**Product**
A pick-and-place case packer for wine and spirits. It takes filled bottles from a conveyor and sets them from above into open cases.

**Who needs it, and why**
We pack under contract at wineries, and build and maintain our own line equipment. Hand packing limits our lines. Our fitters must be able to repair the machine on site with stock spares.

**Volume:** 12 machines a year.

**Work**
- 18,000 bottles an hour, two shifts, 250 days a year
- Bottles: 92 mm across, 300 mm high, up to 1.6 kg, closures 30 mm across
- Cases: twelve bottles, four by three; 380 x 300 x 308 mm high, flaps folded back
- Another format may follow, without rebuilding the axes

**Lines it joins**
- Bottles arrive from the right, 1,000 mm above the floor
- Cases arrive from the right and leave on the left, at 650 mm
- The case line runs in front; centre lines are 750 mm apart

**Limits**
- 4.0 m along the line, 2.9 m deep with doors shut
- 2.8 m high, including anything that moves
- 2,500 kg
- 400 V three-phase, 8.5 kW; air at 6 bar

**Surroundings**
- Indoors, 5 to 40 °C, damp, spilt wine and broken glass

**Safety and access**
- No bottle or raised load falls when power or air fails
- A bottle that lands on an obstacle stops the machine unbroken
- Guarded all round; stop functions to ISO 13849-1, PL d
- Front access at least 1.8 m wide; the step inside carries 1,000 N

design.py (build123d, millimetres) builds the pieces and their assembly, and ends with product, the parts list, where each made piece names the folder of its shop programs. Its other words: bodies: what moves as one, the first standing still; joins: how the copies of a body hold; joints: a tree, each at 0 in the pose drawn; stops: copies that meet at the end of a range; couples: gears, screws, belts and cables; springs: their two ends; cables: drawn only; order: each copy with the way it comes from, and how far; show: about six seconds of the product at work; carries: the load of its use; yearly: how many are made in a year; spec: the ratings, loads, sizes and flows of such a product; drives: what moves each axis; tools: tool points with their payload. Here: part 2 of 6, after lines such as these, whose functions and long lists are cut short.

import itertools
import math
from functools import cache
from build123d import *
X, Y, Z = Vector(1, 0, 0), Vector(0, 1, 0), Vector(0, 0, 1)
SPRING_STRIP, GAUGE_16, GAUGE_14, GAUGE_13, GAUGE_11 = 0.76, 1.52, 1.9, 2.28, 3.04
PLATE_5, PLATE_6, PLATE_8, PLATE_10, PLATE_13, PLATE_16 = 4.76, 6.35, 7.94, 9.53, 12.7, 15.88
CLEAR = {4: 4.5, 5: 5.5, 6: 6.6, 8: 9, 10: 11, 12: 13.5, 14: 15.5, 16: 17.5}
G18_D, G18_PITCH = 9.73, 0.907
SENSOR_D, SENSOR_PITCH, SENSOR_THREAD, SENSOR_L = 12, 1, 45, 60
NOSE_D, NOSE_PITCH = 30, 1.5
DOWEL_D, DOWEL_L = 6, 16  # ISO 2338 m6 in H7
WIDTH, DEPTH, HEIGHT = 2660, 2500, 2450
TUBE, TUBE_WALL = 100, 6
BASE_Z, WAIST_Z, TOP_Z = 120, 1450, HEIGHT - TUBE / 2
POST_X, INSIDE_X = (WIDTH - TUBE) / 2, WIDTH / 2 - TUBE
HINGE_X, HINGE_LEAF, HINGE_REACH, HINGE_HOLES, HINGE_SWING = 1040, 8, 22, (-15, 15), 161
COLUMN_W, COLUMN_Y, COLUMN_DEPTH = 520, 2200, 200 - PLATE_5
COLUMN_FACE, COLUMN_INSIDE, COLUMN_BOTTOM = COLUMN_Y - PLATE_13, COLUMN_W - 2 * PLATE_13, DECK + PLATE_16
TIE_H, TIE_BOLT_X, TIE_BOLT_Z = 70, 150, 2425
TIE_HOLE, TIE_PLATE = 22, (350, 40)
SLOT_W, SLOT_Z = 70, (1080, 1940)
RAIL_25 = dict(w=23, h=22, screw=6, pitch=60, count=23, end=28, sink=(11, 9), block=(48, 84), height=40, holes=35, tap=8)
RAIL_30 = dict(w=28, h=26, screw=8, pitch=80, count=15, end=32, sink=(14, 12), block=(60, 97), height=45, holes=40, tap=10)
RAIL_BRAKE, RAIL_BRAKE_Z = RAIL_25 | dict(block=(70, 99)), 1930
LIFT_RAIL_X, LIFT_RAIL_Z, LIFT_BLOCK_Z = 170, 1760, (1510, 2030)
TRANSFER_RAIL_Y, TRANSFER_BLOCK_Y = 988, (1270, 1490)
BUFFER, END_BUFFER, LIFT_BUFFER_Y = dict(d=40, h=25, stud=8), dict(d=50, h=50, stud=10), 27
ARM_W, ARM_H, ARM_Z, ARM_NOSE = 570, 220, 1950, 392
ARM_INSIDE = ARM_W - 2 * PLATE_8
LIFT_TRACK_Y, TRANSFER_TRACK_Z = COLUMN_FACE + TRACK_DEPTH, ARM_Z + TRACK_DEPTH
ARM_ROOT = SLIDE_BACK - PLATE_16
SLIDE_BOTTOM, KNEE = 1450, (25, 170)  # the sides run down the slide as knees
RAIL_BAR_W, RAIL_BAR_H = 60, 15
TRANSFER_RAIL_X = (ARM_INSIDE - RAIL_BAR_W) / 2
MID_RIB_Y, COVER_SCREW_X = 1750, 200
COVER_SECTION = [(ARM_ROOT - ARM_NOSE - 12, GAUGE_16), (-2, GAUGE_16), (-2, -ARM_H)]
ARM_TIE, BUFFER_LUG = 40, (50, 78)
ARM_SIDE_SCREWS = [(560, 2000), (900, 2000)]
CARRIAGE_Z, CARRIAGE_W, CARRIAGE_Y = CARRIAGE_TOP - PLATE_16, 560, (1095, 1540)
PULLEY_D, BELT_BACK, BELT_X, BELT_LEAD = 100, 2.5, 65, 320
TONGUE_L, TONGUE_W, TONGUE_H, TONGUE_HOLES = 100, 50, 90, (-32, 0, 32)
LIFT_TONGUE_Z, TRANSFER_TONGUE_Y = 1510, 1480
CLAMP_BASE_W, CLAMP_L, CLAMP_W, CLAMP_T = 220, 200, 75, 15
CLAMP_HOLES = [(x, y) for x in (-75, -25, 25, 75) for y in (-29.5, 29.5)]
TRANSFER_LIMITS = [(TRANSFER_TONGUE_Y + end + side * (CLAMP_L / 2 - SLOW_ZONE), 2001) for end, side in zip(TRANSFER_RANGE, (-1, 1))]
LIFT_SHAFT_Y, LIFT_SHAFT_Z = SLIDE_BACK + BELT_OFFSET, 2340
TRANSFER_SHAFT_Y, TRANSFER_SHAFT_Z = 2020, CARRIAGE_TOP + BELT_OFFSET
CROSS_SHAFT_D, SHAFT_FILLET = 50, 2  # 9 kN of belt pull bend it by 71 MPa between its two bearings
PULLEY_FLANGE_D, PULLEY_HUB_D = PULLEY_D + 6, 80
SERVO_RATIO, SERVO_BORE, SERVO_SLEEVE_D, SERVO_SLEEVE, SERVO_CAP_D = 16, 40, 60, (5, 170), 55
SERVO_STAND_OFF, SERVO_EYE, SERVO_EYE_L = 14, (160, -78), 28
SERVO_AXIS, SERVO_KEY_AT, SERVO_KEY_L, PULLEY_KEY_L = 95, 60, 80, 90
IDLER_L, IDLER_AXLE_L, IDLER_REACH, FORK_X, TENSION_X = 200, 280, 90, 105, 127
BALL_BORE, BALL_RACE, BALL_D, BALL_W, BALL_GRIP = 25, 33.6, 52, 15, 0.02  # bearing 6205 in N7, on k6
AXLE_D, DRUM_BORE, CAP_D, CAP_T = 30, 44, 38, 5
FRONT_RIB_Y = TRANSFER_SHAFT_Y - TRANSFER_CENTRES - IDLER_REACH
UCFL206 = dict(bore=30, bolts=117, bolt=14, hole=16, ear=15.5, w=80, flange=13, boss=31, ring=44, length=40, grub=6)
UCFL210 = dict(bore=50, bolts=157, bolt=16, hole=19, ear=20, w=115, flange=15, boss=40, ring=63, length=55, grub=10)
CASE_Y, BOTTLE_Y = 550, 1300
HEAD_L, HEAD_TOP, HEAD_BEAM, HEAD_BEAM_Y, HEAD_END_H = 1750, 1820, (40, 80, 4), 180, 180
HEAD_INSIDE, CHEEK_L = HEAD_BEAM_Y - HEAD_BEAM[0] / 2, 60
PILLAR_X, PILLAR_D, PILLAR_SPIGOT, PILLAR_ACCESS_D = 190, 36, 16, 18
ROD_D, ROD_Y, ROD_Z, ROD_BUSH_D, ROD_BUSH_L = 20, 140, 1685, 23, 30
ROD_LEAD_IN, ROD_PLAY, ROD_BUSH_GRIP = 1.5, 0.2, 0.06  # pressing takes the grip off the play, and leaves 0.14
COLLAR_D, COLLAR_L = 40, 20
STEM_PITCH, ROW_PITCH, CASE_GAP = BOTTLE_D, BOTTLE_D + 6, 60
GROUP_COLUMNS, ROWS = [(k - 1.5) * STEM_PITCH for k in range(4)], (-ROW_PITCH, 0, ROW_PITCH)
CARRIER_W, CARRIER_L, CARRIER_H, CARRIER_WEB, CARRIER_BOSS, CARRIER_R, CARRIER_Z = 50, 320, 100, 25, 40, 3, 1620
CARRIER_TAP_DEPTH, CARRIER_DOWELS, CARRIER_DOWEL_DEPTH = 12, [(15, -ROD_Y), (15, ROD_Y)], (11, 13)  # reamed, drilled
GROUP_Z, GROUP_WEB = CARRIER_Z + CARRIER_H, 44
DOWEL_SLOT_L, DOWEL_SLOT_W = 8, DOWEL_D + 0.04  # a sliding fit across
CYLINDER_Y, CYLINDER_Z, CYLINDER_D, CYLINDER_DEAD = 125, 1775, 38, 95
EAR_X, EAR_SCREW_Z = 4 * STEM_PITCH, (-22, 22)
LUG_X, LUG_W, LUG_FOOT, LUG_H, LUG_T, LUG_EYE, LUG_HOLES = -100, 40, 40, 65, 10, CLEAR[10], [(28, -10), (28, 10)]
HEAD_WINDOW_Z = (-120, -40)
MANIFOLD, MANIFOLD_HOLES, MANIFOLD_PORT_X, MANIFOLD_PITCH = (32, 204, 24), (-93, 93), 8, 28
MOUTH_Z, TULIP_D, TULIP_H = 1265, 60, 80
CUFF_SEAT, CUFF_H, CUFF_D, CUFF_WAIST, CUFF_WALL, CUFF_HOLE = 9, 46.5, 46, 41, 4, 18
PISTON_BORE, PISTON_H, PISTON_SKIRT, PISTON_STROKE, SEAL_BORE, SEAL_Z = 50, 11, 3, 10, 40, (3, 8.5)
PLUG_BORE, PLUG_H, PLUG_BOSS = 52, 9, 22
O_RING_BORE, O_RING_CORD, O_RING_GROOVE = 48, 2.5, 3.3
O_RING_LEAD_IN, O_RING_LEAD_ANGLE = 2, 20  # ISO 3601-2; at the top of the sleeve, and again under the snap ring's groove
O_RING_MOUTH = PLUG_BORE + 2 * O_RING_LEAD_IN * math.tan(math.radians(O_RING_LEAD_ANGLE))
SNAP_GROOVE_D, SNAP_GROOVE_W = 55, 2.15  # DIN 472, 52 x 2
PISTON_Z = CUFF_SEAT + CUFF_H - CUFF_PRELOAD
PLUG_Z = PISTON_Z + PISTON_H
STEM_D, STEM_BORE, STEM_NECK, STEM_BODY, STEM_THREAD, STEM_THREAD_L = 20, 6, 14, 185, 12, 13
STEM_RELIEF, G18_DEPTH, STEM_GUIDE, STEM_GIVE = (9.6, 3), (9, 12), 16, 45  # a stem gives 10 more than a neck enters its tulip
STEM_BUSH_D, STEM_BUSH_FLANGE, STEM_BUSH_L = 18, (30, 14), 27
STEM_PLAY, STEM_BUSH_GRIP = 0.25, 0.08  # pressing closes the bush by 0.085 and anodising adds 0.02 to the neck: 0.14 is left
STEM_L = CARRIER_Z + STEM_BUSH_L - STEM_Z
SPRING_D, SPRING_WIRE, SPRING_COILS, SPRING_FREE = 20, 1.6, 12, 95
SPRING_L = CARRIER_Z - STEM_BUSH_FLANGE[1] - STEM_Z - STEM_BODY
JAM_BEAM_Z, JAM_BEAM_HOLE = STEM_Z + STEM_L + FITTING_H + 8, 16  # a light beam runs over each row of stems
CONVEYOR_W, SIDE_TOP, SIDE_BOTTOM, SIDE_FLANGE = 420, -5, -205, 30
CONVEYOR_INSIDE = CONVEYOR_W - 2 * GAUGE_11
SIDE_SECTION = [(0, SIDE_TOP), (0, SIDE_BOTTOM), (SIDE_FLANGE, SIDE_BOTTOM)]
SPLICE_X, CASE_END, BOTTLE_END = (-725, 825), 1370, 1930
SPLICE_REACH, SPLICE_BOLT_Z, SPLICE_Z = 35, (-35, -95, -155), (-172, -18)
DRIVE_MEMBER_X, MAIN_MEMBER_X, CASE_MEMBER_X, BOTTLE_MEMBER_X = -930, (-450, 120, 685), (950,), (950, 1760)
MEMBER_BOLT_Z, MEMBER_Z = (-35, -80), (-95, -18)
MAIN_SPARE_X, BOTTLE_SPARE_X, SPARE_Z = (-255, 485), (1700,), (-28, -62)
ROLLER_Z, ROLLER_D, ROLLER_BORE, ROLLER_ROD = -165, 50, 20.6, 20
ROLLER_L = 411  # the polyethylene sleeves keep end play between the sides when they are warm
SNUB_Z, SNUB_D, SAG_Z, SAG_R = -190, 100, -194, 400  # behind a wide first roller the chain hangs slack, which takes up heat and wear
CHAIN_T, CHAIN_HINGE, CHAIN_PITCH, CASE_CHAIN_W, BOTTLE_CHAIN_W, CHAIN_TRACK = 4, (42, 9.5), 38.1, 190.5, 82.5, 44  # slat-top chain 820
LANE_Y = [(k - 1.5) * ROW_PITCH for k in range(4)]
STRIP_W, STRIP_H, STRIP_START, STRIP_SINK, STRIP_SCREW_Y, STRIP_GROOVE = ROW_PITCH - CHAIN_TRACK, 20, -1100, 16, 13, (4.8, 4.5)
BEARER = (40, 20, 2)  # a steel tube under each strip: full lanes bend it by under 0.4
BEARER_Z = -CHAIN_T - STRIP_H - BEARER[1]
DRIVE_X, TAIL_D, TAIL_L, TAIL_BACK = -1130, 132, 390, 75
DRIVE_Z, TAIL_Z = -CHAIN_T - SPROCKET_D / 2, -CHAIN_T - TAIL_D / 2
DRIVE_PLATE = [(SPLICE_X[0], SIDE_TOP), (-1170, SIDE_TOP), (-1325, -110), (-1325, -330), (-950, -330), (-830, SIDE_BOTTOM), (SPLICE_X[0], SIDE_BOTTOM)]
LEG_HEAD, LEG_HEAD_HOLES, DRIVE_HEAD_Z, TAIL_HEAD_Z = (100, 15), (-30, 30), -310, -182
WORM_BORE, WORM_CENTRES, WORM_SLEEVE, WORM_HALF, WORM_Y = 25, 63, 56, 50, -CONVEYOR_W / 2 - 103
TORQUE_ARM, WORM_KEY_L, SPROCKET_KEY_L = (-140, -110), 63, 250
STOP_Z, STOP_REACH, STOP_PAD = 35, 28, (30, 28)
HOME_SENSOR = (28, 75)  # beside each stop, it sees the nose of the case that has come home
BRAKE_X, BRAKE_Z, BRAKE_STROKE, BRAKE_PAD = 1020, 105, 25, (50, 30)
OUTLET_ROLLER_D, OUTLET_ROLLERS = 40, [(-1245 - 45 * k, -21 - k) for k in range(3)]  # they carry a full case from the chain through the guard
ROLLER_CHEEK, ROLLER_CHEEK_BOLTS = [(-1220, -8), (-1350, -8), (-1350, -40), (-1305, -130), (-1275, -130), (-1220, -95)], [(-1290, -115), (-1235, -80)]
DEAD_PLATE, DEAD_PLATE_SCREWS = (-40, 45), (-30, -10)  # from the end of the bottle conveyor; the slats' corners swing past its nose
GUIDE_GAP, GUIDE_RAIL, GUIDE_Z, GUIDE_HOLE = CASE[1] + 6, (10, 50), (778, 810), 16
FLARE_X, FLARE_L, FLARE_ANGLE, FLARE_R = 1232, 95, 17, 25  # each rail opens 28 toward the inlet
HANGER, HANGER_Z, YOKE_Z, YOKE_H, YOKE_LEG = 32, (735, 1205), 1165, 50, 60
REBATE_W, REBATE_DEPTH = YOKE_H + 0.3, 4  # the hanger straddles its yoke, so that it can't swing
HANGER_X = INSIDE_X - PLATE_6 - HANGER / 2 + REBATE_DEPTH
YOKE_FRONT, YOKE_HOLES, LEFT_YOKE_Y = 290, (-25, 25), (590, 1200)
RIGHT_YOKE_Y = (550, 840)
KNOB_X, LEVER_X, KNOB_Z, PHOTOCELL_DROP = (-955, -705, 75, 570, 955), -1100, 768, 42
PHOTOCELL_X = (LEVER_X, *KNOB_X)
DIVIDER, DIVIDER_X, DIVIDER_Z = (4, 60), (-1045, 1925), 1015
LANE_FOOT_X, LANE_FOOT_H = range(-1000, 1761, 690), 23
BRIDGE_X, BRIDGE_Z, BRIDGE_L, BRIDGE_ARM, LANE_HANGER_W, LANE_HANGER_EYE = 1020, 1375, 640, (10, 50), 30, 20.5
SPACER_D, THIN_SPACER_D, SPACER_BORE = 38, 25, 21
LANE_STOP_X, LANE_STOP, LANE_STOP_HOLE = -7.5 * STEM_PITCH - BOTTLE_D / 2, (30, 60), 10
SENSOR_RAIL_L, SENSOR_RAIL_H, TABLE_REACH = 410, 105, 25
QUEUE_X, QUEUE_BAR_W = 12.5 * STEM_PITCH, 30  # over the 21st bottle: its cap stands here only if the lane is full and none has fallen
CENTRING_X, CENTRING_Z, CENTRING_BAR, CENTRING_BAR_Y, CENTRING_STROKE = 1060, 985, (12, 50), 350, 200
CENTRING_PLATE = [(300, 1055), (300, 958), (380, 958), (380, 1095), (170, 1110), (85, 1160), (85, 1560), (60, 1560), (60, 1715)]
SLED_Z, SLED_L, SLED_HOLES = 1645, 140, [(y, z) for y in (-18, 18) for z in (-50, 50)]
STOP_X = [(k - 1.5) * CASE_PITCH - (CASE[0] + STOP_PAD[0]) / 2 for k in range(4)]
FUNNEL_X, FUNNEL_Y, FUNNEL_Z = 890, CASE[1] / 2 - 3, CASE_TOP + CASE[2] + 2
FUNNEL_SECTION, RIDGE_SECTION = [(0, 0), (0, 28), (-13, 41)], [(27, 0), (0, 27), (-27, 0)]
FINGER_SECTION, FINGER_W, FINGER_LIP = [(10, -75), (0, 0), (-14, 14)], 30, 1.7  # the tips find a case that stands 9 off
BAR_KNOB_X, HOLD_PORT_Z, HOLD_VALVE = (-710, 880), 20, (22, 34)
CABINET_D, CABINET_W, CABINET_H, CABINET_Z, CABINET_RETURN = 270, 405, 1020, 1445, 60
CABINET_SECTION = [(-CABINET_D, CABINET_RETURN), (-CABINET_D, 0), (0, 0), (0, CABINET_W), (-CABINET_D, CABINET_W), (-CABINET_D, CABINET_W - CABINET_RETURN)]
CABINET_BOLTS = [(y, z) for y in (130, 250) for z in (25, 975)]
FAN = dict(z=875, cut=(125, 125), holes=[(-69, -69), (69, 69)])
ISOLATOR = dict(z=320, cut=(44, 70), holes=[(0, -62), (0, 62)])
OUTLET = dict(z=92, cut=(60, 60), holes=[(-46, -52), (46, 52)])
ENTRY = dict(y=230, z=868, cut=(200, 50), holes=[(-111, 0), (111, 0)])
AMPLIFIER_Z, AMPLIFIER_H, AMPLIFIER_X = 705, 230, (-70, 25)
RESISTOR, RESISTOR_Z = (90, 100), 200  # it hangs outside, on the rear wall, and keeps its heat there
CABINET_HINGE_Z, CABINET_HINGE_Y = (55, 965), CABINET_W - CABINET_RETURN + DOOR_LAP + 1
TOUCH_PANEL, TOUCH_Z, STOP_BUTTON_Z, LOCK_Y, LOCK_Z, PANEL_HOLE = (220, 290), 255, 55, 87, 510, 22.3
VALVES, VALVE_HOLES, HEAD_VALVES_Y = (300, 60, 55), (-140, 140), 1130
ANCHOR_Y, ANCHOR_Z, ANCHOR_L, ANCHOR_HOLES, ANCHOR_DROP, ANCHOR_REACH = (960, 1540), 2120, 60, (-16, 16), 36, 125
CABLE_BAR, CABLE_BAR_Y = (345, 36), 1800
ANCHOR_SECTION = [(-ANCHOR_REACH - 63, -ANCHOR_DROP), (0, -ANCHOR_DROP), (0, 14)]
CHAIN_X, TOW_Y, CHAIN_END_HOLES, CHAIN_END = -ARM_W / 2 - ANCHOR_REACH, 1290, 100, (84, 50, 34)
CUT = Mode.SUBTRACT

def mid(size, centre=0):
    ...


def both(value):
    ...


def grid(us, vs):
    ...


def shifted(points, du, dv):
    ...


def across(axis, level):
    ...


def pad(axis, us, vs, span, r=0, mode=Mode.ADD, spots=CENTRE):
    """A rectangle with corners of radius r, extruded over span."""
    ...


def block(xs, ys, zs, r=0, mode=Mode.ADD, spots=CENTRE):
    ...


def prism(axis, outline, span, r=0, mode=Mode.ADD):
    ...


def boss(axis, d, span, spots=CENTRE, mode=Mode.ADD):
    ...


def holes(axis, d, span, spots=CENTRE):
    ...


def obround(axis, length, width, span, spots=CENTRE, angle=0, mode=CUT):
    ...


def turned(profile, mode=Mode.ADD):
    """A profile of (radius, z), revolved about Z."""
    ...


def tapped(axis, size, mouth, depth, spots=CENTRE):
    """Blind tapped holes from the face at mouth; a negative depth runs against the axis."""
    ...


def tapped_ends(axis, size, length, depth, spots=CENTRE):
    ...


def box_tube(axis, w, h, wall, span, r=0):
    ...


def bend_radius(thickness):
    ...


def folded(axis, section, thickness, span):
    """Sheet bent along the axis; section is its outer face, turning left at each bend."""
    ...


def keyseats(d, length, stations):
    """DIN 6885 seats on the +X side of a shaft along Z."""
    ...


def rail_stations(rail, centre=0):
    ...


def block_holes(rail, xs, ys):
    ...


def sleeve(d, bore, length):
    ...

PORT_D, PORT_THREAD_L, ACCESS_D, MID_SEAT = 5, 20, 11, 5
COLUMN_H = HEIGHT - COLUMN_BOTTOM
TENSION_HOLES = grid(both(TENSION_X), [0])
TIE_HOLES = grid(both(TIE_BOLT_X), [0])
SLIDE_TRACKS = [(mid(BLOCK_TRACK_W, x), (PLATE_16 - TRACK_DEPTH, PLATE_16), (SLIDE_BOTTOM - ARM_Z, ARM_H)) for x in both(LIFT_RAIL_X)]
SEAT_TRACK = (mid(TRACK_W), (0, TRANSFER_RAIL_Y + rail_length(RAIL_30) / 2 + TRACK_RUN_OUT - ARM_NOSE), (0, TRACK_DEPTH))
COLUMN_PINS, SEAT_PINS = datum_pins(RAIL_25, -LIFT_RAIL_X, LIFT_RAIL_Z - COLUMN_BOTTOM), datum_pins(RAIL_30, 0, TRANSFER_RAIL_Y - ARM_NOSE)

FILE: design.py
def drive_seat(thickness, shaft, for_motor, upright):
    """Shaft hole and bolts of a flange bearing, through a plate across X. One side takes the torque arm; the pulleys go in through the other."""
    def spots(points):
        return shifted([(v, -u) if upright else (-u, v) for u, v in points], *shaft)

    holes("X", CROSS_SHAFT_D + 5 if for_motor else PULLEY_FLANGE_D + 2, (0, thickness), [shaft])
    holes("X", CLEAR[UCFL210["bolt"]], (0, thickness), spots(grid(mid(UCFL210["bolts"]), [0])))
    if for_motor:
        holes("X", CLEAR[12], (0, thickness), spots([SERVO_EYE]))


def column_side(for_motor):
    with BuildPart() as plate:
        pad("X", (0, COLUMN_DEPTH), (0, COLUMN_H), (0, PLATE_13))
        drive_seat(PLATE_13, (LIFT_SHAFT_Y - COLUMN_Y, LIFT_SHAFT_Z - COLUMN_BOTTOM), for_motor, upright=True)
    return plate.part


def make_column_motor_side():
    return column_side(for_motor=True)


def make_column_bearing_side():
    return column_side(for_motor=False)


def make_column_tie():
    with BuildPart() as plate:
        pad("Y", mid(COLUMN_INSIDE), (-TIE_H, 0), (-PLATE_13, 0))
        holes("Y", TIE_HOLE, (-PLATE_13, 0), shifted(TIE_HOLES, 0, TIE_BOLT_Z - HEIGHT))
    return plate.part


def tie_plate(thickness, hole):
    with BuildPart() as plate:
        pad("Y", *map(mid, TIE_PLATE), (0, thickness), r=5)
        holes("Y", hole, (0, thickness), TIE_HOLES)
    return plate.part


def make_tie_shim():
    """Its gauge is picked to fill the gap between the plumb column and the top beam."""
    return tie_plate(PLATE_5, CLEAR[12])


def make_tie_nut_plate():
    """Finds its place behind the tie's wide holes, so that column and frame may stray 5 mm each way."""
    return tie_plate(PLATE_13, 12)


def make_column_shelf():
    with BuildPart() as plate:
        block(mid(COLUMN_INSIDE), (0, COLUMN_DEPTH), (-PLATE_10, 0))
        holes("Z", CLEAR[10], (-PLATE_10, 0), shifted(TENSION_HOLES, 0, LIFT_SHAFT_Y - COLUMN_Y))
    return plate.part


def make_column_ledge():
    with BuildPart() as plate:
        block(mid(SLOT_W + 60), (0, LIFT_BUFFER_Y + 7), (0, PLATE_13))
        block(mid(END_BUFFER["d"]), (0, 2 * LIFT_BUFFER_Y), (0, PLATE_13))
        holes("Z", END_BUFFER["stud"], (0, PLATE_13), [(0, LIFT_BUFFER_Y)])
    return plate.part


def make_idler_fork():
    with BuildPart() as plate:
        block((-25, IDLER_REACH), mid(70), (0, PLATE_10))
        obround("Z", 90, BALL_BORE + 0.3, (0, PLATE_10))
    return plate.part


def make_slide_plate():
    low = SLIDE_BOTTOM - ARM_Z
    with BuildPart() as plate:
        pad("Y", mid(ARM_W), (low, ARM_H), (0, PLATE_16))
        pad("Y", mid(ARM_W - 140), (low + 140, RAIL_BRAKE_Z - ARM_Z - 60), (0, PLATE_16), 40, CUT)
        for track in SLIDE_TRACKS:
            block(*track, mode=CUT)
        holes("Y", CLEAR[6], (0, PLATE_16), block_holes(RAIL_25, both(LIFT_RAIL_X), [z - ARM_Z for z in (*LIFT_BLOCK_Z, RAIL_BRAKE_Z)]))
        holes("Y", CLEAR[12], (0, PLATE_16), shifted(grid([0], TONGUE_HOLES), 0, LIFT_TONGUE_Z - ARM_Z))
    return plate.part


def arm_side(for_motor):
    length, low = ARM_ROOT - ARM_NOSE, SLIDE_BOTTOM - ARM_Z
    with BuildPart() as plate:
        prism("X", [(0, 0), (length - KNEE[1], 0), (length - KNEE[0], low), (length, low), (length, ARM_H), (4, ARM_H), (0, ARM_H - 4)], (0, PLATE_8))
        drive_seat(PLATE_8, (TRANSFER_SHAFT_Y - ARM_NOSE, TRANSFER_SHAFT_Z - ARM_Z), for_motor, upright=False)
        if for_motor:
            holes("X", SENSOR_D, (0, PLATE_8), shifted(TRANSFER_LIMITS, -ARM_NOSE, -ARM_Z))
            holes("X", 6, (0, PLATE_8), [(y + dy - ARM_NOSE, ANCHOR_Z - ARM_Z) for y, dy in grid(ANCHOR_Y, ANCHOR_HOLES)])
        else:
            holes("X", 6, (0, PLATE_8), shifted(ARM_SIDE_SCREWS, -ARM_NOSE, -ARM_Z))
    return plate.part


def make_arm_motor_side():
    return arm_side(for_motor=True)


def make_arm_bearing_side():
    return arm_side(for_motor=False)


def make_rail_seat():
    with BuildPart() as bar:
        pad("Y", mid(RAIL_BAR_W), (0, RAIL_BAR_H), (0, ARM_ROOT - ARM_NOSE))
        holes("Z", RAIL_30["screw"], (0, RAIL_BAR_H), grid([0], rail_stations(RAIL_30, TRANSFER_RAIL_Y - ARM_NOSE)))
        holes("Z", DOWEL_D, (0, RAIL_BAR_H), SEAT_PINS)
        block(*SEAT_TRACK, mode=CUT)
    return bar.part


def arm_rib():
    pad("Y", mid(ARM_INSIDE), (RAIL_BAR_H, ARM_H), (-PLATE_10, 0))
    tapped("Z", 5, ARM_H, -12, grid(both(COVER_SCREW_X), [-PLATE_10 / 2]))


def make_arm_front_rib():
    with BuildPart() as plate:
        arm_rib()
        holes("Y", CLEAR[10], (-PLATE_10, 0), shifted(TENSION_HOLES, 0, TRANSFER_SHAFT_Z - ARM_Z))
    return plate.part


def make_arm_middle_rib():
    with BuildPart() as plate:
        arm_rib()
        pad("Y", mid(340), mid(PULLEY_D + 30, TRANSFER_SHAFT_Z - ARM_Z), (-PLATE_10, 0), 25, CUT)
    return plate.part


def make_arm_tie():
    with BuildPart() as bar:
        pad("X", (-ARM_TIE, 0), (0, ARM_TIE), mid(ARM_INSIDE - 2 * RAIL_BAR_W))
        tapped("Y", END_BUFFER["stud"], 0, -14, [(0, ARM_TIE / 2)])
    return bar.part


def make_buffer_lug():
    with BuildPart() as plate:
        pad("Y", mid(BUFFER_LUG[0]), (-BUFFER_LUG[1], 0), (0, PLATE_13))
        holes("Y", BUFFER["stud"], (0, PLATE_13), [(0, CARRIAGE_Z + PLATE_16 / 2 - TRANSFER_TRACK_Z)])
    return plate.part


COVER_SCREWS = grid(both(COVER_SCREW_X), [y - PLATE_10 / 2 for y in (FRONT_RIB_Y, MID_RIB_Y)])


def make_arm_cover():
    with BuildPart() as cover:
        folded("X", COVER_SECTION, GAUGE_16, mid(ARM_W))
        holes("Z", CLEAR[5], (0, GAUGE_16), shifted(COVER_SCREWS, 0, -ARM_NOSE))
    return cover.part


def make_anchor_bracket():
    """Carries the end of an energy chain on the arm's left side."""
    with BuildPart() as bracket:
        folded("Y", ANCHOR_SECTION, GAUGE_11, mid(ANCHOR_L))
        holes("X", CLEAR[6], (-GAUGE_11, 0), grid(ANCHOR_HOLES, [0]))
        holes("Z", CLEAR[6], (-ANCHOR_DROP, 0), grid(mid(CHAIN_END_HOLES, -ANCHOR_REACH), [0]))
    return bracket.part


def make_cable_bar():
    """The hanging loop is tied to it, so that no plug is pulled."""
    with BuildPart() as bar:
        pad("Y", (-CABLE_BAR[0], 0), (0, CABLE_BAR[1]), (-PLATE_10, 0))
        obround("Y", 100, 12, (-PLATE_10, 0), [(62 - CABLE_BAR[0], CABLE_BAR[1] / 2)])
    return bar.part


def make_tongue():
    with BuildPart() as tongue:
        block(mid(TONGUE_L), mid(TONGUE_W), (0, TONGUE_H))
        holes("Z", CLEAR[12], (0, TONGUE_H), grid(TONGUE_HOLES, [0]))
    return tongue.part


def make_clamp_base():
    with BuildPart() as plate:
        block(mid(CLAMP_L), mid(CLAMP_BASE_W), (0, PLATE_13), r=5)
        block(mid(TONGUE_L), mid(END_BUFFER["d"] + 6), (0, PLATE_13), 2, CUT, grid(both(TONGUE_L), [0]))  # the buffers reach the tongue here
        holes("Z", 12, (0, PLATE_13), grid(TONGUE_HOLES, [0]))
        holes("Z", 8, (0, PLATE_13), [spot for y in both(BELT_X) for spot in shifted(CLAMP_HOLES, 0, y)])
    return plate.part


def stepped_shaft(d, end_d, start, shoulder, end, root=0):
    """Keyed shaft with a smaller end for a hollow gearbox; both diameters are 0.02 under, for a sliding fit. root: the radius in its shoulder."""
    r, end_r = d / 2 - 0.01, end_d / 2 - 0.01
    with BuildSketch(Plane.XZ) as section:
        Polygon((0, start), (r - 1, start), (r, start + 1), (r, shoulder - 0.5), (r - 0.5, shoulder), (end_r, shoulder), (end_r, end - 1), (end_r - 1, end), (0, end), align=None)
        if root:
            fillet(section.vertices().sort_by_distance((end_r, shoulder, 0))[0], root)
    revolve(section.sketch, Axis.Z)
    tapped("Z", 10, end, -22)


def cross_shaft(half):
    with BuildPart() as shaft:
        stepped_shaft(CROSS_SHAFT_D, SERVO_BORE, -half - UCFL210["length"] - 4, half + SERVO_SLEEVE[0], half + SERVO_SLEEVE[1] - 2, SHAFT_FILLET)
        keyseats(CROSS_SHAFT_D, PULLEY_KEY_L, both(BELT_X))
        keyseats(SERVO_BORE, SERVO_KEY_L, [half + SERVO_KEY_AT])
    return shaft.part


def make_lift_shaft():
    return cross_shaft(COLUMN_W / 2)


def make_transfer_shaft():
    return cross_shaft(ARM_W / 2)


def shaft_cap(d):
    with BuildPart() as cap:
        turned([(0, 0), (d / 2, 0), (d / 2, CAP_T - 1), (d / 2 - 1, CAP_T), (0, CAP_T)])
        holes("Z", CLEAR[10], (0, CAP_T))
    return cap.part


def make_shaft_cap():
    return shaft_cap(CAP_D)


def make_gearbox_cap():
    return shaft_cap(SERVO_CAP_D)


def drum(d, length):
    """Roller with a seat for a 6205 bearing in each end."""
    r, seat, end = d / 2, (BALL_D - BALL_GRIP) / 2, length / 2
    half = [(r, end - 2), (r - 2, end), (seat + 0.8, end), (seat, end - 0.8), (seat, end - BALL_W), (DRUM_BORE / 2, end - BALL_W)]
    with BuildPart() as roller:
        turned(half + [(radius, -z) for radius, z in half[::-1]])
    return roller.part


def axle(length, drum_length):
    r, seat, end, shoulder = AXLE_D / 2, (BALL_BORE + BALL_GRIP / 2) / 2, length / 2, drum_length / 2 - BALL_W
    half = [(r, shoulder), (seat, shoulder), (seat, end - 1), (seat - 1, end), (0, end)]
    turned(half + [(radius, -z) for radius, z in half[::-1]])


def make_idler_drum():
    return drum(PULLEY_D, IDLER_L)


def make_idler_axle():
    with BuildPart() as shaft:
        axle(IDLER_AXLE_L, IDLER_L)
        holes("X", 10, mid(BALL_BORE), grid([0], both(TENSION_X)))
    return shaft.part


PILLAR_SPOTS = grid(both(PILLAR_X), both(HEAD_BEAM_Y))


def make_carriage_plate():
    """About the head's centre."""
    (front, back), half, ear = [y - BOTTLE_Y for y in CARRIAGE_Y], CARRIAGE_W / 2, CHAIN_X - CHAIN_END_HOLES / 2 - 12
    span, ear_front, ear_back = (0, PLATE_16), *mid(ANCHOR_L, TOW_Y - BOTTLE_Y)
    with BuildPart() as plate:
        prism("Z", [(-half, front), (half, front), (half, back), (-half, back), (-half, ear_back), (ear, ear_back), (ear, ear_front), (-half, ear_front)], span, r=8)
        block(mid(260), mid(220), span, 30, CUT)
        holes("Z", CLEAR[8], span, block_holes(RAIL_30, both(TRANSFER_RAIL_X), [y - BOTTLE_Y for y in TRANSFER_BLOCK_Y]))
        holes("Z", CLEAR[12], span, shifted(grid([0], TONGUE_HOLES), 0, TRANSFER_TONGUE_Y - BOTTLE_Y))
        holes("Z", PILLAR_SPIGOT, span, PILLAR_SPOTS)  # H7
        holes("Z", 6, span, grid(VALVE_HOLES, [HEAD_VALVES_Y - BOTTLE_Y]) + grid(mid(CHAIN_END_HOLES, CHAIN_X), [TOW_Y - BOTTLE_Y]))
    return plate.part


# ---------------------------------------------------------------- Head

HEAD_BEAM_L, HEAD_BEAM_Z, PILLAR_H = HEAD_L - 2 * PLATE_10, HEAD_TOP - HEAD_BEAM[1] / 2, CARRIAGE_Z - HEAD_TOP


def make_head_pillar():
    r, spigot, top = PILLAR_D / 2, PILLAR_SPIGOT / 2 - 0.02, PILLAR_H + PLATE_16 - 1
    with BuildPart() as pillar:
        turned([(0, 0), (r - 1, 0), (r, 1), (r, PILLAR_H - 1), (r - 1, PILLAR_H), (spigot, PILLAR_H), (spigot, top - 1), (spigot - 1, top), (0, top)])
        tapped("Z", 10, 0, 24)
        tapped("Z", 10, top, -24)
    return pillar.part


def make_head_beam():
    with BuildPart() as beam:
        box_tube("X", *HEAD_BEAM, mid(HEAD_BEAM_L))
        pillars, ear = grid(both(PILLAR_X), [0]), [(-EAR_X, CYLINDER_Z - HEAD_BEAM_Z + z) for z in EAR_SCREW_Z]
        holes("Z", CLEAR[10], (0, HEAD_BEAM[1]), pillars)
        holes("Z", PILLAR_ACCESS_D, (-HEAD_BEAM[1], 0), pillars)
        holes("Y", CLEAR[5], (-HEAD_BEAM[0], 0), ear)
        holes("Y", ACCESS_D, (0, HEAD_BEAM[0]), ear)
    return beam.part


def make_head_end_plate():
    with BuildPart() as plate:
        pad("X", both(HEAD_INSIDE + HEAD_BEAM[0]), (-HEAD_END_H, 0), mid(PLATE_10))
        pad("X", mid(200), HEAD_WINDOW_Z, mid(PLATE_10), 20, CUT)
        holes("X", SENSOR_D, mid(PLATE_10), grid(ROWS, [JAM_BEAM_Z - HEAD_TOP]))
        holes("X", ROD_D, mid(PLATE_10), grid(both(ROD_Y), [ROD_Z - HEAD_TOP]))
    return plate.part


def make_head_centre_plate():
    with BuildPart() as plate:
        pad("X", both(HEAD_INSIDE), (-HEAD_END_H, 0), mid(PLATE_10))
        pad("X", mid(160), HEAD_WINDOW_Z, mid(PLATE_10), 20, CUT)
        holes("X", JAM_BEAM_HOLE, mid(PLATE_10), grid(ROWS, [JAM_BEAM_Z - HEAD_TOP]))
        holes("X", ROD_D, mid(PLATE_10), grid(both(ROD_Y), [ROD_Z - HEAD_TOP]))
        holes("X", NOSE_D, mid(PLATE_10), grid(both(CYLINDER_Y), [CYLINDER_Z - HEAD_TOP]))
    return plate.part


def make_head_cheek():
    with BuildPart() as plate:
        prism("Y", [(0, 0), (0, HEAD_BEAM[1] - HEAD_END_H), (CHEEK_L / 2, HEAD_BEAM[1] - HEAD_END_H), (CHEEK_L, 0)], mid(PLATE_5))
    return plate.part


def make_cylinder_ear():
    with BuildPart() as plate:
        pad("X", (-NOSE_D, HEAD_INSIDE - CYLINDER_Y), mid(2 * NOSE_D), mid(PLATE_10))
        holes("X", NOSE_D, mid(PLATE_10))
        tapped("Y", 5, HEAD_INSIDE - CYLINDER_Y, -12, grid([0], EAR_SCREW_Z))
    return plate.part


def make_slide_rod():
    with BuildPart() as rod:
        boss("Z", ROD_D, mid(HEAD_L))
        chamfer(rod.edges().filter_by(GeomType.CIRCLE), ROD_LEAD_IN)
        tapped_ends("Z", 10, HEAD_L, 24)
    return rod.part


def make_stop_collar():
    bore, r, end = ROD_D / 2 + 0.1, COLLAR_D / 2, COLLAR_L / 2
    with BuildPart() as collar:
        turned([(bore, -end), (r - 1, -end), (r, 1 - end), (r, end - 1), (r - 1, end), (bore + 0.5, end), (bore, end - 0.5)])
        holes("X", 6, (0, r))
    return collar.part


def make_carrier():
    with BuildPart() as carrier:
        block(mid(CARRIER_W), mid(CARRIER_L), (0, CARRIER_H))
        pad("X", mid(CARRIER_L - 2 * CARRIER_BOSS), (CARRIER_WEB, CARRIER_H + 2 * CARRIER_R), mid(CARRIER_W), CARRIER_R, CUT)
        holes("X", ROD_BUSH_D, mid(CARRIER_W), grid(both(ROD_Y), [ROD_Z - CARRIER_Z]))  # H7
        holes("Z", STEM_BUSH_D, (0, CARRIER_WEB), grid([0], ROWS))  # H7
        mouths = carrier.faces().sort_by(Axis.X)[-1].inner_wires() + carrier.faces().sort_by(Axis.Z)[0].inner_wires()
        chamfer(mouths.edges(), 0.5)
        tapped("Z", 6, CARRIER_H, -CARRIER_TAP_DEPTH, grid([0], both(ROD_Y)))
        for d, depth in zip((DOWEL_D, DOWEL_D - 0.5), CARRIER_DOWEL_DEPTH):
            holes("Z", d, (CARRIER_H - depth, CARRIER_H), CARRIER_DOWELS)
    return carrier.part


END_COLUMNS = GROUP_COLUMNS[::3]
# One dowel of an end carrier stands in a reamed hole of the group plate, the other in a slot that points at that hole
GROUP_SLOTS, GROUP_DOWELS = [shifted(grid(END_COLUMNS, [0]), *dowel) for dowel in CARRIER_DOWELS]


def make_group_plate():
    half, span = GROUP_COLUMNS[-1] + CARRIER_W / 2, (0, PLATE_6)
    with BuildPart() as plate:
        block(both(half), mid(CARRIER_L), span, r=4)
        for side in both(1):
            block((side * GROUP_WEB / 2, side * (half + 20)), both(CYLINDER_Y - LUG_W / 2), span, 8, CUT)
        holes("Z", CLEAR[6], span, grid(GROUP_COLUMNS, both(ROD_Y)))
        holes("Z", DOWEL_D, span, GROUP_DOWELS)
        obround("Z", DOWEL_SLOT_L, DOWEL_SLOT_W, span, GROUP_SLOTS, 90)
        holes("Z", 5, span, grid([0], MANIFOLD_HOLES) + shifted(LUG_HOLES, LUG_X, CYLINDER_Y))
    return plate.part


def make_group_lug():
    with BuildPart() as lug:
        prism("Y", [(0, 0), (LUG_FOOT, 0), (LUG_FOOT, LUG_T), (LUG_T, LUG_T), (LUG_T, LUG_H), (0, LUG_H)], mid(LUG_W))
        holes("Z", CLEAR[5], (0, LUG_T), LUG_HOLES)
        holes("X", LUG_EYE, (0, LUG_T), [(0, CYLINDER_Z - GROUP_Z - PLATE_6)])
    return lug.part


def make_stem():
    r, bore, neck, thread = STEM_D / 2, STEM_BORE / 2, (STEM_NECK - STEM_PLAY) / 2, STEM_THREAD / 2
    guide, shoulder = STEM_GUIDE / 2, STEM_BODY + SPRING_L - STEM_GIVE
    relief, run_out, (tip, floor) = STEM_RELIEF[0] / 2, -STEM_RELIEF[1], [STEM_L - depth for depth in G18_DEPTH]
    with BuildPart() as stem:
        turned([(bore, -STEM_THREAD_L), (relief, -STEM_THREAD_L), (thread, 1.2 - STEM_THREAD_L), (thread, run_out), (relief, run_out), (relief, 0), (r, 0),
                (r, STEM_BODY), (guide, STEM_BODY), (guide, shoulder), (neck, shoulder), (neck, STEM_L - 0.5), (neck - 0.5, STEM_L), (bore, STEM_L)])
        core = G18_D - G18_PITCH
        turned([(0, STEM_L), (G18_D / 2, STEM_L), (G18_D / 2, tip), (core / 2, tip), (core / 2, floor), (0, floor - 0.3 * core)], CUT)
    return stem.part


def make_stem_bush():
    bore, r, (flange, height) = STEM_NECK / 2, (STEM_BUSH_D + STEM_BUSH_GRIP) / 2, STEM_BUSH_FLANGE
    with BuildPart() as bush:
        turned([(bore, 0.5 - height), (bore + 0.5, -height), (flange / 2 - 2, -height), (flange / 2, 2 - height), (flange / 2, 0), (r, 0),
                (r, STEM_BUSH_L - 0.5), (r - 0.5, STEM_BUSH_L), (bore, STEM_BUSH_L)])
    return bush.part


def make_stem_spring():
    with BuildPart() as spring:
        boss("Z", SPRING_D, (0, SPRING_L))
        holes("Z", SPRING_D - 2 * SPRING_WIRE, (0, SPRING_L))
    return spring.part

def make_tulip_sleeve():
    r, mouth, room, bore, seat = TULIP_D / 2, CUFF_D / 2 - CUFF_WALL, CUFF_D / 2 + 0.3, PISTON_BORE / 2, PLUG_BORE / 2
    ridge = PISTON_Z - PISTON_SKIRT - PISTON_STROKE
    with BuildPart() as sleeve:
        turned([(r - 3, 0), (r - 1, 0), (r, 1), (r, TULIP_H - 1), (r - 1, TULIP_H), (seat, TULIP_H), (seat, PLUG_Z), (bore, PLUG_Z),
                (bore, ridge), (room, ridge), (room, CUFF_SEAT), (mouth, CUFF_SEAT), (mouth, CUFF_SEAT - 2)])
        holes("Z", SNAP_GROOVE_D, (PLUG_Z + PLUG_H, PLUG_Z + PLUG_H + SNAP_GROOVE_W))
        for edge in (TULIP_H, PLUG_Z + PLUG_H):
            turned([(0, edge), (O_RING_MOUTH / 2, edge), (seat, edge - O_RING_LEAD_IN), (0, edge - O_RING_LEAD_IN)], CUT)
    return sleeve.part


CUFF_OUTSIDE = [(CUFF_D / 2, 0), (CUFF_WAIST / 2, round(CUFF_H / 3)), (CUFF_D / 2, CUFF_H)]


def make_tulip_cuff():
    with BuildPart() as cuff:
        turned(CUFF_OUTSIDE + shifted(CUFF_OUTSIDE[::-1], -CUFF_WALL, 0))
        with Locations((0, 0, CUFF_OUTSIDE[1][1])), PolarLocations(CUFF_D / 2, 3):
            Cylinder(CUFF_HOLE / 2, CUFF_D / 2, rotation=(0, 90, 0), mode=CUT)
    return cuff.part


def make_tulip_piston():
    r, recess, root = PISTON_BORE / 2 - 0.1, CUFF_D / 2 + 0.25, SEAL_BORE / 2
    with BuildPart() as piston:
        turned([(0, 0), (recess, 0), (recess, -PISTON_SKIRT), (r, -PISTON_SKIRT), (r, SEAL_Z[0]), (root, SEAL_Z[0]), (root, SEAL_Z[1]), (root + 2, SEAL_Z[1]),
                (root + 2, PISTON_H - 1), (root + 1, PISTON_H), (0, PISTON_H)])
    return piston.part


def make_tulip_plug():
    r, hub = PLUG_BORE / 2 - 0.05, PLUG_BOSS / 2
    low, high = mid(O_RING_GROOVE, PLUG_H / 2)
    with BuildPart() as plug:
        turned([(0, 0), (r - 0.3, 0), (r, 0.3), (r, low), (O_RING_BORE / 2, low), (O_RING_BORE / 2, high), (r, high), (r, PLUG_H), (hub, PLUG_H),
                (hub, TULIP_H - PLUG_Z), (0, TULIP_H - PLUG_Z)])
        holes("Z", STEM_THREAD, (0, TULIP_H - PLUG_Z))
    return plug.part


# ---------------------------------------------------------------- Conveyors, guides and centring frame

def roller_level(station):
    return SNUB_Z if station == DRIVE_MEMBER_X else ROLLER_Z


def member_bolts(stations):
    return [(x, z) for x in stations for z in (*MEMBER_BOLT_Z, roller_level(x))]


def conveyor_side(start, end, members, spares, rear):
    """From x = 0; the front side has its outer face at y = 0 and its flange toward +Y, the rear one is its mirror image turned about Z."""
    hand = -1 if rear else 1
    bolts = member_bolts(members) + grid([start + SPLICE_REACH, end - SPLICE_REACH], SPLICE_BOLT_Z)
    if end > POST_X:
        bolts += shifted(grid(LEG_HEAD_HOLES, [0]), POST_X, TAIL_HEAD_Z)
    with BuildPart() as side:
        folded("X", SIDE_SECTION, GAUGE_11, (0, hand * (end - start)))
        holes("Y", CLEAR[8], (0, GAUGE_11), [(hand * (x - start), z) for x, z in bolts])
        holes("Y", CLEAR[8], (0, GAUGE_11), [(hand * (x - start), z) for x, z in grid(spares, SPARE_Z)])  # for brackets
    return side.part


def make_main_front_side():
    return conveyor_side(*SPLICE_X, MAIN_MEMBER_X, MAIN_SPARE_X, rear=False)


def make_main_rear_side():
    return conveyor_side(*SPLICE_X, MAIN_MEMBER_X, STOP_X[1:], rear=True)


def make_case_front_side():
    return conveyor_side(SPLICE_X[1], CASE_END, CASE_MEMBER_X, (), rear=False)


def make_case_rear_side():
    return conveyor_side(SPLICE_X[1], CASE_END, CASE_MEMBER_X, [BRAKE_X], rear=True)


def make_bottle_front_side():
    return conveyor_side(SPLICE_X[1], BOTTLE_END, BOTTLE_MEMBER_X, BOTTLE_SPARE_X, rear=False)


def make_bottle_rear_side():
    return conveyor_side(SPLICE_X[1], BOTTLE_END, BOTTLE_MEMBER_X, BOTTLE_SPARE_X, rear=True)


def make_drive_plate():
    """About the drive shaft."""
    bolts = member_bolts([DRIVE_MEMBER_X]) + grid([SPLICE_X[0] - SPLICE_REACH], SPLICE_BOLT_Z) + shifted(grid(LEG_HEAD_HOLES, [0]), -POST_X, DRIVE_HEAD_Z)
    bolts += grid(STOP_X[:1], SPARE_Z) + ROLLER_CHEEK_BOLTS
    with BuildPart() as plate:
        prism("Y", shifted(DRIVE_PLATE, -DRIVE_X, -DRIVE_Z), mid(GAUGE_11))
        holes("Y", UCFL206["bore"] + 6, mid(GAUGE_11))
        holes("Y", CLEAR[14], mid(GAUGE_11), grid(mid(UCFL206["bolts"]), [0]))
        holes("Y", ROD_D + 0.4, mid(GAUGE_11), [TORQUE_ARM])
        holes("Y", CLEAR[8], mid(GAUGE_11), shifted(bolts, -DRIVE_X, -DRIVE_Z))
    return plate.part


def splice(start):
    pad("Y", (start, SPLICE_REACH + 13), SPLICE_Z, mid(PLATE_8), r=4)
    holes("Y", 8, mid(PLATE_8), grid(both(SPLICE_REACH), SPLICE_BOLT_Z))


def make_splice_plate():
    with BuildPart() as plate:
        splice(-SPLICE_REACH - 13)
    return plate.part


def make_tail_plate():
    """Carries the tail axle and a dead plate, and splices the next conveyor of the line."""
    with BuildPart() as plate:
        splice(-TAIL_BACK - 35)
        pad("Y", (DEAD_PLATE[0], 0), (SPLICE_Z[1], SIDE_TOP), mid(PLATE_8))
        holes("Y", BALL_BORE + 0.3, mid(PLATE_8), [(-TAIL_BACK, TAIL_Z)])
        tapped("Z", 4, SIDE_TOP, -10, grid(DEAD_PLATE_SCREWS, [0]))
    return plate.part


INNER_PLATE_Y, OUTLET_ROLLER_L = (CONVEYOR_INSIDE - PLATE_8) / 2, CONVEYOR_INSIDE - 2 * PLATE_8


def make_dead_plate():
    """Bridges the trough between the feeding conveyor's wheel and the tail drum; the queue pushes the bottles over it."""
    with BuildPart() as plate:
        block(DEAD_PLATE, mid(CONVEYOR_W), (-PLATE_5, 0), r=2)
        with Locations(grid(DEAD_PLATE_SCREWS, both(INNER_PLATE_Y))):
            CounterSinkHole(CLEAR[4] / 2, 4 * SUNK_HEAD / 2, PLATE_5, 90)
    return plate.part


def make_roller_cheek():
    with BuildPart() as plate:
        prism("Y", ROLLER_CHEEK, mid(PLATE_8), r=5)
        holes("Y", CLEAR[8], mid(PLATE_8), OUTLET_ROLLERS)
        holes("Y", 8, mid(PLATE_8), ROLLER_CHEEK_BOLTS)
    return plate.part


def cross_member():
    pad("X", mid(CONVEYOR_INSIDE), MEMBER_Z, mid(PLATE_16))
    pad("X", mid(STRIP_W + 0.3), (-CHAIN_T - STRIP_H, 0), mid(PLATE_16), mode=CUT, spots=grid(LANE_Y, [0]))
    pad("X", mid(BEARER[0] + 0.6), (BEARER_Z, 0), mid(PLATE_16), mode=CUT, spots=grid(LANE_Y, [0]))
    tapped_ends("Y", 8, CONVEYOR_INSIDE, 20, grid([0], MEMBER_BOLT_Z))


def make_cross_member():
    with BuildPart() as member:
        cross_member()
        obround("X", 320, 20, mid(PLATE_16), [(0, -70)])
    return member.part


def make_anchor_member():
    """The upstream cross member, to which the wear strips and their bearers are screwed; they grow freely through the others."""
    with BuildPart() as member:
        cross_member()
        tapped("Z", 6, BEARER_Z, -14, shifted(grid([0], LANE_Y), 0, STRIP_SCREW_Y))
    return member.part


def make_roller_rod():
    with BuildPart() as rod:
        boss("Z", ROLLER_ROD, mid(CONVEYOR_INSIDE))
        tapped_ends("Z", 8, CONVEYOR_INSIDE, 20)
    return rod.part


def make_return_sleeve():
    return sleeve(ROLLER_D, ROLLER_BORE, ROLLER_L)


def make_snub_sleeve():
    """It bends the chain back no tighter than R50."""
    return sleeve(SNUB_D, ROLLER_BORE, ROLLER_L)


STRIP_HALF = [(STRIP_W / 2, -STRIP_H / 2), (STRIP_W / 2, STRIP_H / 2), (STRIP_GROOVE[0] / 2, STRIP_H / 2), (STRIP_GROOVE[0] / 2, STRIP_H / 2 - STRIP_GROOVE[1])]
STRIP_PROFILE = STRIP_HALF + [(-y, z) for y, z in STRIP_HALF[::-1]]


def strip_span(end, anchor):
    return STRIP_START - anchor, end - TAIL_BACK - TAIL_D / 2 - anchor


def strip_bearer(end, anchor):
    with BuildPart() as tube:
        box_tube("X", *BEARER, strip_span(end, anchor), 3)
        holes("Z", CLEAR[6], mid(BEARER[1]), [(0, STRIP_SCREW_Y)])
    return tube.part


def make_case_strip_bearer():
    return strip_bearer(CASE_END, CASE_MEMBER_X[-1])


def make_bottle_strip_bearer():
    return strip_bearer(BOTTLE_END, BOTTLE_MEMBER_X[-1])


def wear_strip(end, anchor):
    """From its screw; the groove takes the feet of a lane divider."""
    with BuildPart() as strip:
        prism("X", shifted(STRIP_PROFILE, 0, -STRIP_H / 2), strip_span(end, anchor))
        with Locations((0, STRIP_SCREW_Y)):
            CounterSinkHole(CLEAR[6] / 2, STRIP_SINK / 2, STRIP_H, 90)
    return strip.part


def make_case_wear_strip():
    return wear_strip(CASE_END, CASE_MEMBER_X[-1])


def make_bottle_wear_strip():
    return wear_strip(BOTTLE_END, BOTTLE_MEMBER_X[-1])


HINGE_GROOVE_D, HINGE_GROOVES = TAIL_D - 2 * (CHAIN_HINGE[1] + 1), [mid(CHAIN_TRACK, row) for row in ROWS]


def make_tail_drum():
    """Grooved for the chains' hinges."""
    blank = drum(TAIL_D, TAIL_L)
    with BuildPart() as roller:
        add(blank)
        for low, high in HINGE_GROOVES:
            turned([(HINGE_GROOVE_D / 2, low), (TAIL_D, low), (TAIL_D, high), (HINGE_GROOVE_D / 2, high)], CUT)
    return roller.part


def make_tail_axle():
    with BuildPart() as shaft:
        axle(CONVEYOR_INSIDE, TAIL_L)
    return shaft.part


WORM_KEY_AT = -WORM_Y - 10


def make_conveyor_shaft():
    with BuildPart() as shaft:
        stepped_shaft(UCFL206["bore"], WORM_BORE, -CONVEYOR_W / 2 - UCFL206["length"] - 4, -WORM_Y - WORM_SLEEVE, -WORM_Y + WORM_SLEEVE - 2)
        keyseats(UCFL206["bore"], SPROCKET_KEY_L, [0])
        keyseats(WORM_BORE, WORM_KEY_L, [WORM_KEY_AT])
    return shaft.part


TORQUE_ROD_L = CONVEYOR_W / 2 - WORM_Y - WORM_HALF


def make_torque_rod():
    """Through both drive plates; the gearmotor's torque arm is screwed to its end."""
    with BuildPart() as rod:
        boss("Z", ROD_D, mid(TORQUE_ROD_L))
        tapped_ends("Z", 10, TORQUE_ROD_L, 24)
    return rod.part


def cylinder_bracket(level, half_width, top):
    half = [(15, -78), (15, -15), (half_width, STOP_Z - 25), (half_width, top)]
    prism("Y", half + [(-x, z) for x, z in half[::-1]], mid(PLATE_8), r=6)
    holes("Y", CLEAR[8], mid(PLATE_8), grid([0], SPARE_Z))
    holes("Y", NOSE_D, mid(PLATE_8), [(0, level)])


def make_stop_bracket():
    with BuildPart() as plate:
        cylinder_bracket(STOP_Z, HOME_SENSOR[0] + 14, HOME_SENSOR[1] + 14)
        holes("Y", SENSOR_D, mid(PLATE_8), [HOME_SENSOR])
    return plate.part


def make_case_brake_bracket():
    with BuildPart() as plate:
        cylinder_bracket(BRAKE_Z, NOSE_D, BRAKE_Z + NOSE_D)
    return plate.part


def make_stop_pad():
    r, length = STOP_PAD[0] / 2, STOP_PAD[1]
    with BuildPart() as stop:
        turned([(0, 0), (r, 0), (r, length - 3), (r - 3, length), (0, length)])
        holes("Z", 10, (0, length))
    return stop.part


def guide_yoke(legs, back):
    """About the case line, at the height of its slots."""
    legs, top = [y - CASE_Y for y in legs], WAIST_Z - YOKE_Z
    with BuildPart() as yoke:
        pad("X", (YOKE_FRONT - CASE_Y, back - CASE_Y), mid(YOKE_H), mid(PLATE_6), r=5)
        pad("X", mid(YOKE_LEG), (0, top + 40), mid(PLATE_6), r=5, spots=grid(legs, [0]))
        obround("X", 140, CLEAR[10], mid(PLATE_6), grid(both(GUIDE_GAP / 2 + 20), [0]))
        holes("X", CLEAR[6], mid(PLATE_6), shifted(grid(legs, YOKE_HOLES), 0, top))
    return yoke.part


def make_left_guide_yoke():
    return guide_yoke(LEFT_YOKE_Y, 1500)


def make_right_guide_yoke():
    return guide_yoke(RIGHT_YOKE_Y, 890)


HANGER_HOLE_Z = sorted({z + dz for z, dz in grid(GUIDE_Z, both(GUIDE_HOLE))})


def make_guide_hanger():
    with BuildPart() as bar:
        block(mid(HANGER), mid(HANGER), [z - YOKE_Z for z in HANGER_Z])
        block((HANGER / 2 - REBATE_DEPTH, HANGER / 2), mid(HANGER), mid(REBATE_W), mode=CUT)
        holes("X", CLEAR[10], mid(HANGER))
        holes("Y", CLEAR[6], mid(HANGER), [(0, z - YOKE_Z) for z in HANGER_HOLE_Z])
    return bar.part


GUIDE_START = -HANGER_X - HANGER / 2


def case_guide(side, knobs):
    with BuildPart() as rail:
        with BuildLine() as spine:
            FilletPolyline((GUIDE_START, 0), (FLARE_X, 0), X * FLARE_X + (X * FLARE_L).rotate(Axis.Z, side * FLARE_ANGLE), radius=FLARE_R)
        with BuildSketch(across("X", GUIDE_START)):
            Rectangle(*GUIDE_RAIL)
        sweep(path=spine.wire())
        holes("Y", 6, mid(GUIDE_RAIL[0]), grid(both(HANGER_X), both(GUIDE_HOLE)))
        holes("Y", 8, mid(GUIDE_RAIL[0]), grid(knobs, [KNOB_Z - GUIDE_Z[0]]))
    return rail.part


def make_front_case_guide():
    return case_guide(-1, PHOTOCELL_X)


def make_rear_case_guide():
    return case_guide(1, ())


def make_photocell_tab():
    with BuildPart() as tab:
        pad("Y", mid(30), (-PHOTOCELL_DROP - 16, 28), (-GAUGE_11, 0), r=6)
        holes("Y", CLEAR[8], (-GAUGE_11, 0))
        holes("Y", SENSOR_D, (-GAUGE_11, 0), [(0, -PHOTOCELL_DROP)])
    return tab.part


def make_sensor_arm():
    low, high = mid(24, SENSOR_RAIL_H)
    with BuildPart() as arm:
        prism("Y", [(-14, -98), (14, -98), (14, high), (-SENSOR_RAIL_L, high), (-SENSOR_RAIL_L, low), (-14, low)], mid(PLATE_13), r=5)
        holes("Y", CLEAR[8], mid(PLATE_13), grid([0], MEMBER_BOLT_Z))
        holes("Y", SENSOR_D, mid(PLATE_13), [(-SENSOR_RAIL_L / 2, SENSOR_RAIL_H)])
    return arm.part


LANE_STOP_MIDDLE, LANE_STOP_ROD_Z, LANE_SENSOR_Z = LANE_STOP_X - LANE_STOP[0] / 2, (12, 48), 30


def make_lane_divider():
    with BuildPart() as bar:
        pad("X", mid(DIVIDER[0]), (0, DIVIDER[1]), DIVIDER_X)
        holes("Y", CLEAR[8], mid(DIVIDER[0]), grid([LANE_STOP_MIDDLE], LANE_STOP_ROD_Z))
    return bar.part


def make_lane_hanger():
    with BuildPart() as bar:
        block(mid(LANE_HANGER_W), mid(DIVIDER[0]), (DIVIDER_Z + DIVIDER[1] - BRIDGE_Z, 20))
        holes("Y", LANE_HANGER_EYE, mid(DIVIDER[0]))
    return bar.part


def make_lane_foot():
    with BuildPart() as foot:
        block(mid(DIVIDER[1]), mid(DIVIDER[0]), (-LANE_FOOT_H, 0))
    return foot.part


def make_bridge_rod():
    """Shorter than its spacers and hangers, so that the knobs clamp these."""
    with BuildPart() as rod:
        boss("Z", ROD_D, mid(BRIDGE_L - 3))
        tapped_ends("Z", 8, BRIDGE_L - 3, 20)
    return rod.part


END_SPACER_L = (BRIDGE_L - 3 * ROW_PITCH - DIVIDER[0]) / 2


def make_lane_spacer():
    return sleeve(SPACER_D, SPACER_BORE, ROW_PITCH - DIVIDER[0])


def make_lane_end_spacer():
    return sleeve(THIN_SPACER_D, SPACER_BORE, END_SPACER_L)


def make_lane_stop():
    with BuildPart() as stop:
        pad("Y", mid(LANE_STOP[0]), (0, LANE_STOP[1]), mid(ROW_PITCH - DIVIDER[0]))
        holes("Y", LANE_STOP_HOLE, mid(ROW_PITCH), grid([0], LANE_STOP_ROD_Z))
        holes("X", SENSOR_D, mid(LANE_STOP[0]), [(0, LANE_SENSOR_Z)])
    return stop.part


QUEUE_SCREW_Y = both((BRIDGE_L + BRIDGE_ARM[0]) / 2)


def make_queue_bar():
    with BuildPart() as bar:
        block(mid(QUEUE_BAR_W), mid(BRIDGE_L + 3 * BRIDGE_ARM[0]), (0, PLATE_6), r=4)
        holes("Z", CLEAR[5], (0, PLATE_6), grid([0], QUEUE_SCREW_Y))
        holes("Z", SENSOR_D, (0, PLATE_6), grid([0], ROWS))
    return bar.part


def make_centring_plate():
    half = shifted(CENTRING_PLATE, 0, -CENTRING_Z)
    with BuildPart() as plate:
        prism("X", half + [(-y, z) for y, z in half[::-1]], (0, PLATE_6), r=8)
        holes("X", CLEAR[6], (0, PLATE_6), grid(both(CENTRING_BAR_Y), both(14)) + shifted(SLED_HOLES, 0, SLED_Z - CENTRING_Z))
    return plate.part


def make_centring_bar():
    with BuildPart() as bar:
        pad("X", mid(CENTRING_BAR[0]), mid(CENTRING_BAR[1]), both(CENTRING_X))
        tapped_ends("X", 6, 2 * CENTRING_X, 16, grid([0], both(14)))
        holes("Y", CLEAR[5], mid(CENTRING_BAR[0]), grid(both(FUNNEL_X + PLATE_10 / 2), both(12)))
        tapped("Z", 6, CENTRING_BAR[1] / 2, -16, grid(BAR_KNOB_X, [0]))  # for format parts
    return bar.part


STRAP_L = 2 * CENTRING_BAR_Y - CENTRING_BAR[0]


def make_funnel_strap():
    with BuildPart() as strap:
        pad("X", mid(STRAP_L), mid(CENTRING_BAR[1]), mid(PLATE_10))
        tapped_ends("Y", 5, STRAP_L, 15, grid([0], both(12)))
    return strap.part


def make_funnel_side():
    with BuildPart() as side:
        folded("X", FUNNEL_SECTION, GAUGE_13, both(FUNNEL_X))
    return side.part


def make_funnel_ridge():
    with BuildPart() as ridge:
        folded("X", RIDGE_SECTION, GAUGE_14, both(FUNNEL_Y))
    return ridge.part


def make_funnel_finger():
    """Dips into the case and covers its rim; the bottles press it against the wall, which squares the case."""
    with BuildPart() as finger:
        folded("X", FINGER_SECTION, SPRING_STRIP, mid(FINGER_W))
    return finger.part


# ---------------------------------------------------------------- Cabinet

CABINET_MOUTH = CABINET_W - 2 * CABINET_RETURN
CABINET_HINGE_STATIONS = [z + dz for z, dz in grid(CABINET_HINGE_Z, HINGE_HOLES)]
AMPLIFIER_HOLES = grid(AMPLIFIER_X, mid(AMPLIFIER_H + 16, AMPLIFIER_Z))
TOUCH_HOLES = grid(mid(TOUCH_PANEL[0] - 20), mid(TOUCH_PANEL[1] + 18))
INLET, RESISTOR_OUTLET = (-200, 90), (-135, 365)
EARTH_SPOT, DOOR_EARTH, FRAME_EARTH = (62, 62), (280, 470), (-POST_X, 350, HEIGHT - TUBE)


def make_cabinet_body():
    with BuildPart() as body:
        folded("Z", CABINET_SECTION, GAUGE_14, (0, CABINET_H))
        for fitting in (FAN, ISOLATOR, OUTLET):
            middle = (-CABINET_D / 2, fitting["z"])
            pad("Y", *map(mid, fitting["cut"]), (0, GAUGE_14), 2, CUT, [middle])
            holes("Y", CLEAR[4], (0, GAUGE_14), shifted(fitting["holes"], *middle))
        pad("X", *map(mid, ENTRY["cut"]), (-GAUGE_14, 0), 2, CUT, [(ENTRY["y"], ENTRY["z"])])
        holes("X", CLEAR[4], (-GAUGE_14, 0), shifted(ENTRY["holes"], ENTRY["y"], ENTRY["z"]))
        holes("X", CLEAR[6], (-GAUGE_14, 0), CABINET_BOLTS)
        holes("X", CLEAR[6], (-CABINET_D, GAUGE_14 - CABINET_D), grid([CABINET_HINGE_Y + HINGE_REACH], CABINET_HINGE_STATIONS))
        holes("Y", CLEAR[5], (CABINET_W - GAUGE_14, CABINET_W), grid([-CABINET_D / 2], mid(AMPLIFIER_H + 16, RESISTOR_Z)))
    return body.part


def cabinet_end():
    block((GAUGE_14 - CABINET_D, -GAUGE_14), (GAUGE_14, CABINET_W - GAUGE_14), (0, PLATE_5), r=bend_radius(GAUGE_14) + 1)


def make_cabinet_roof():
    with BuildPart() as plate:
        cabinet_end()
    return plate.part
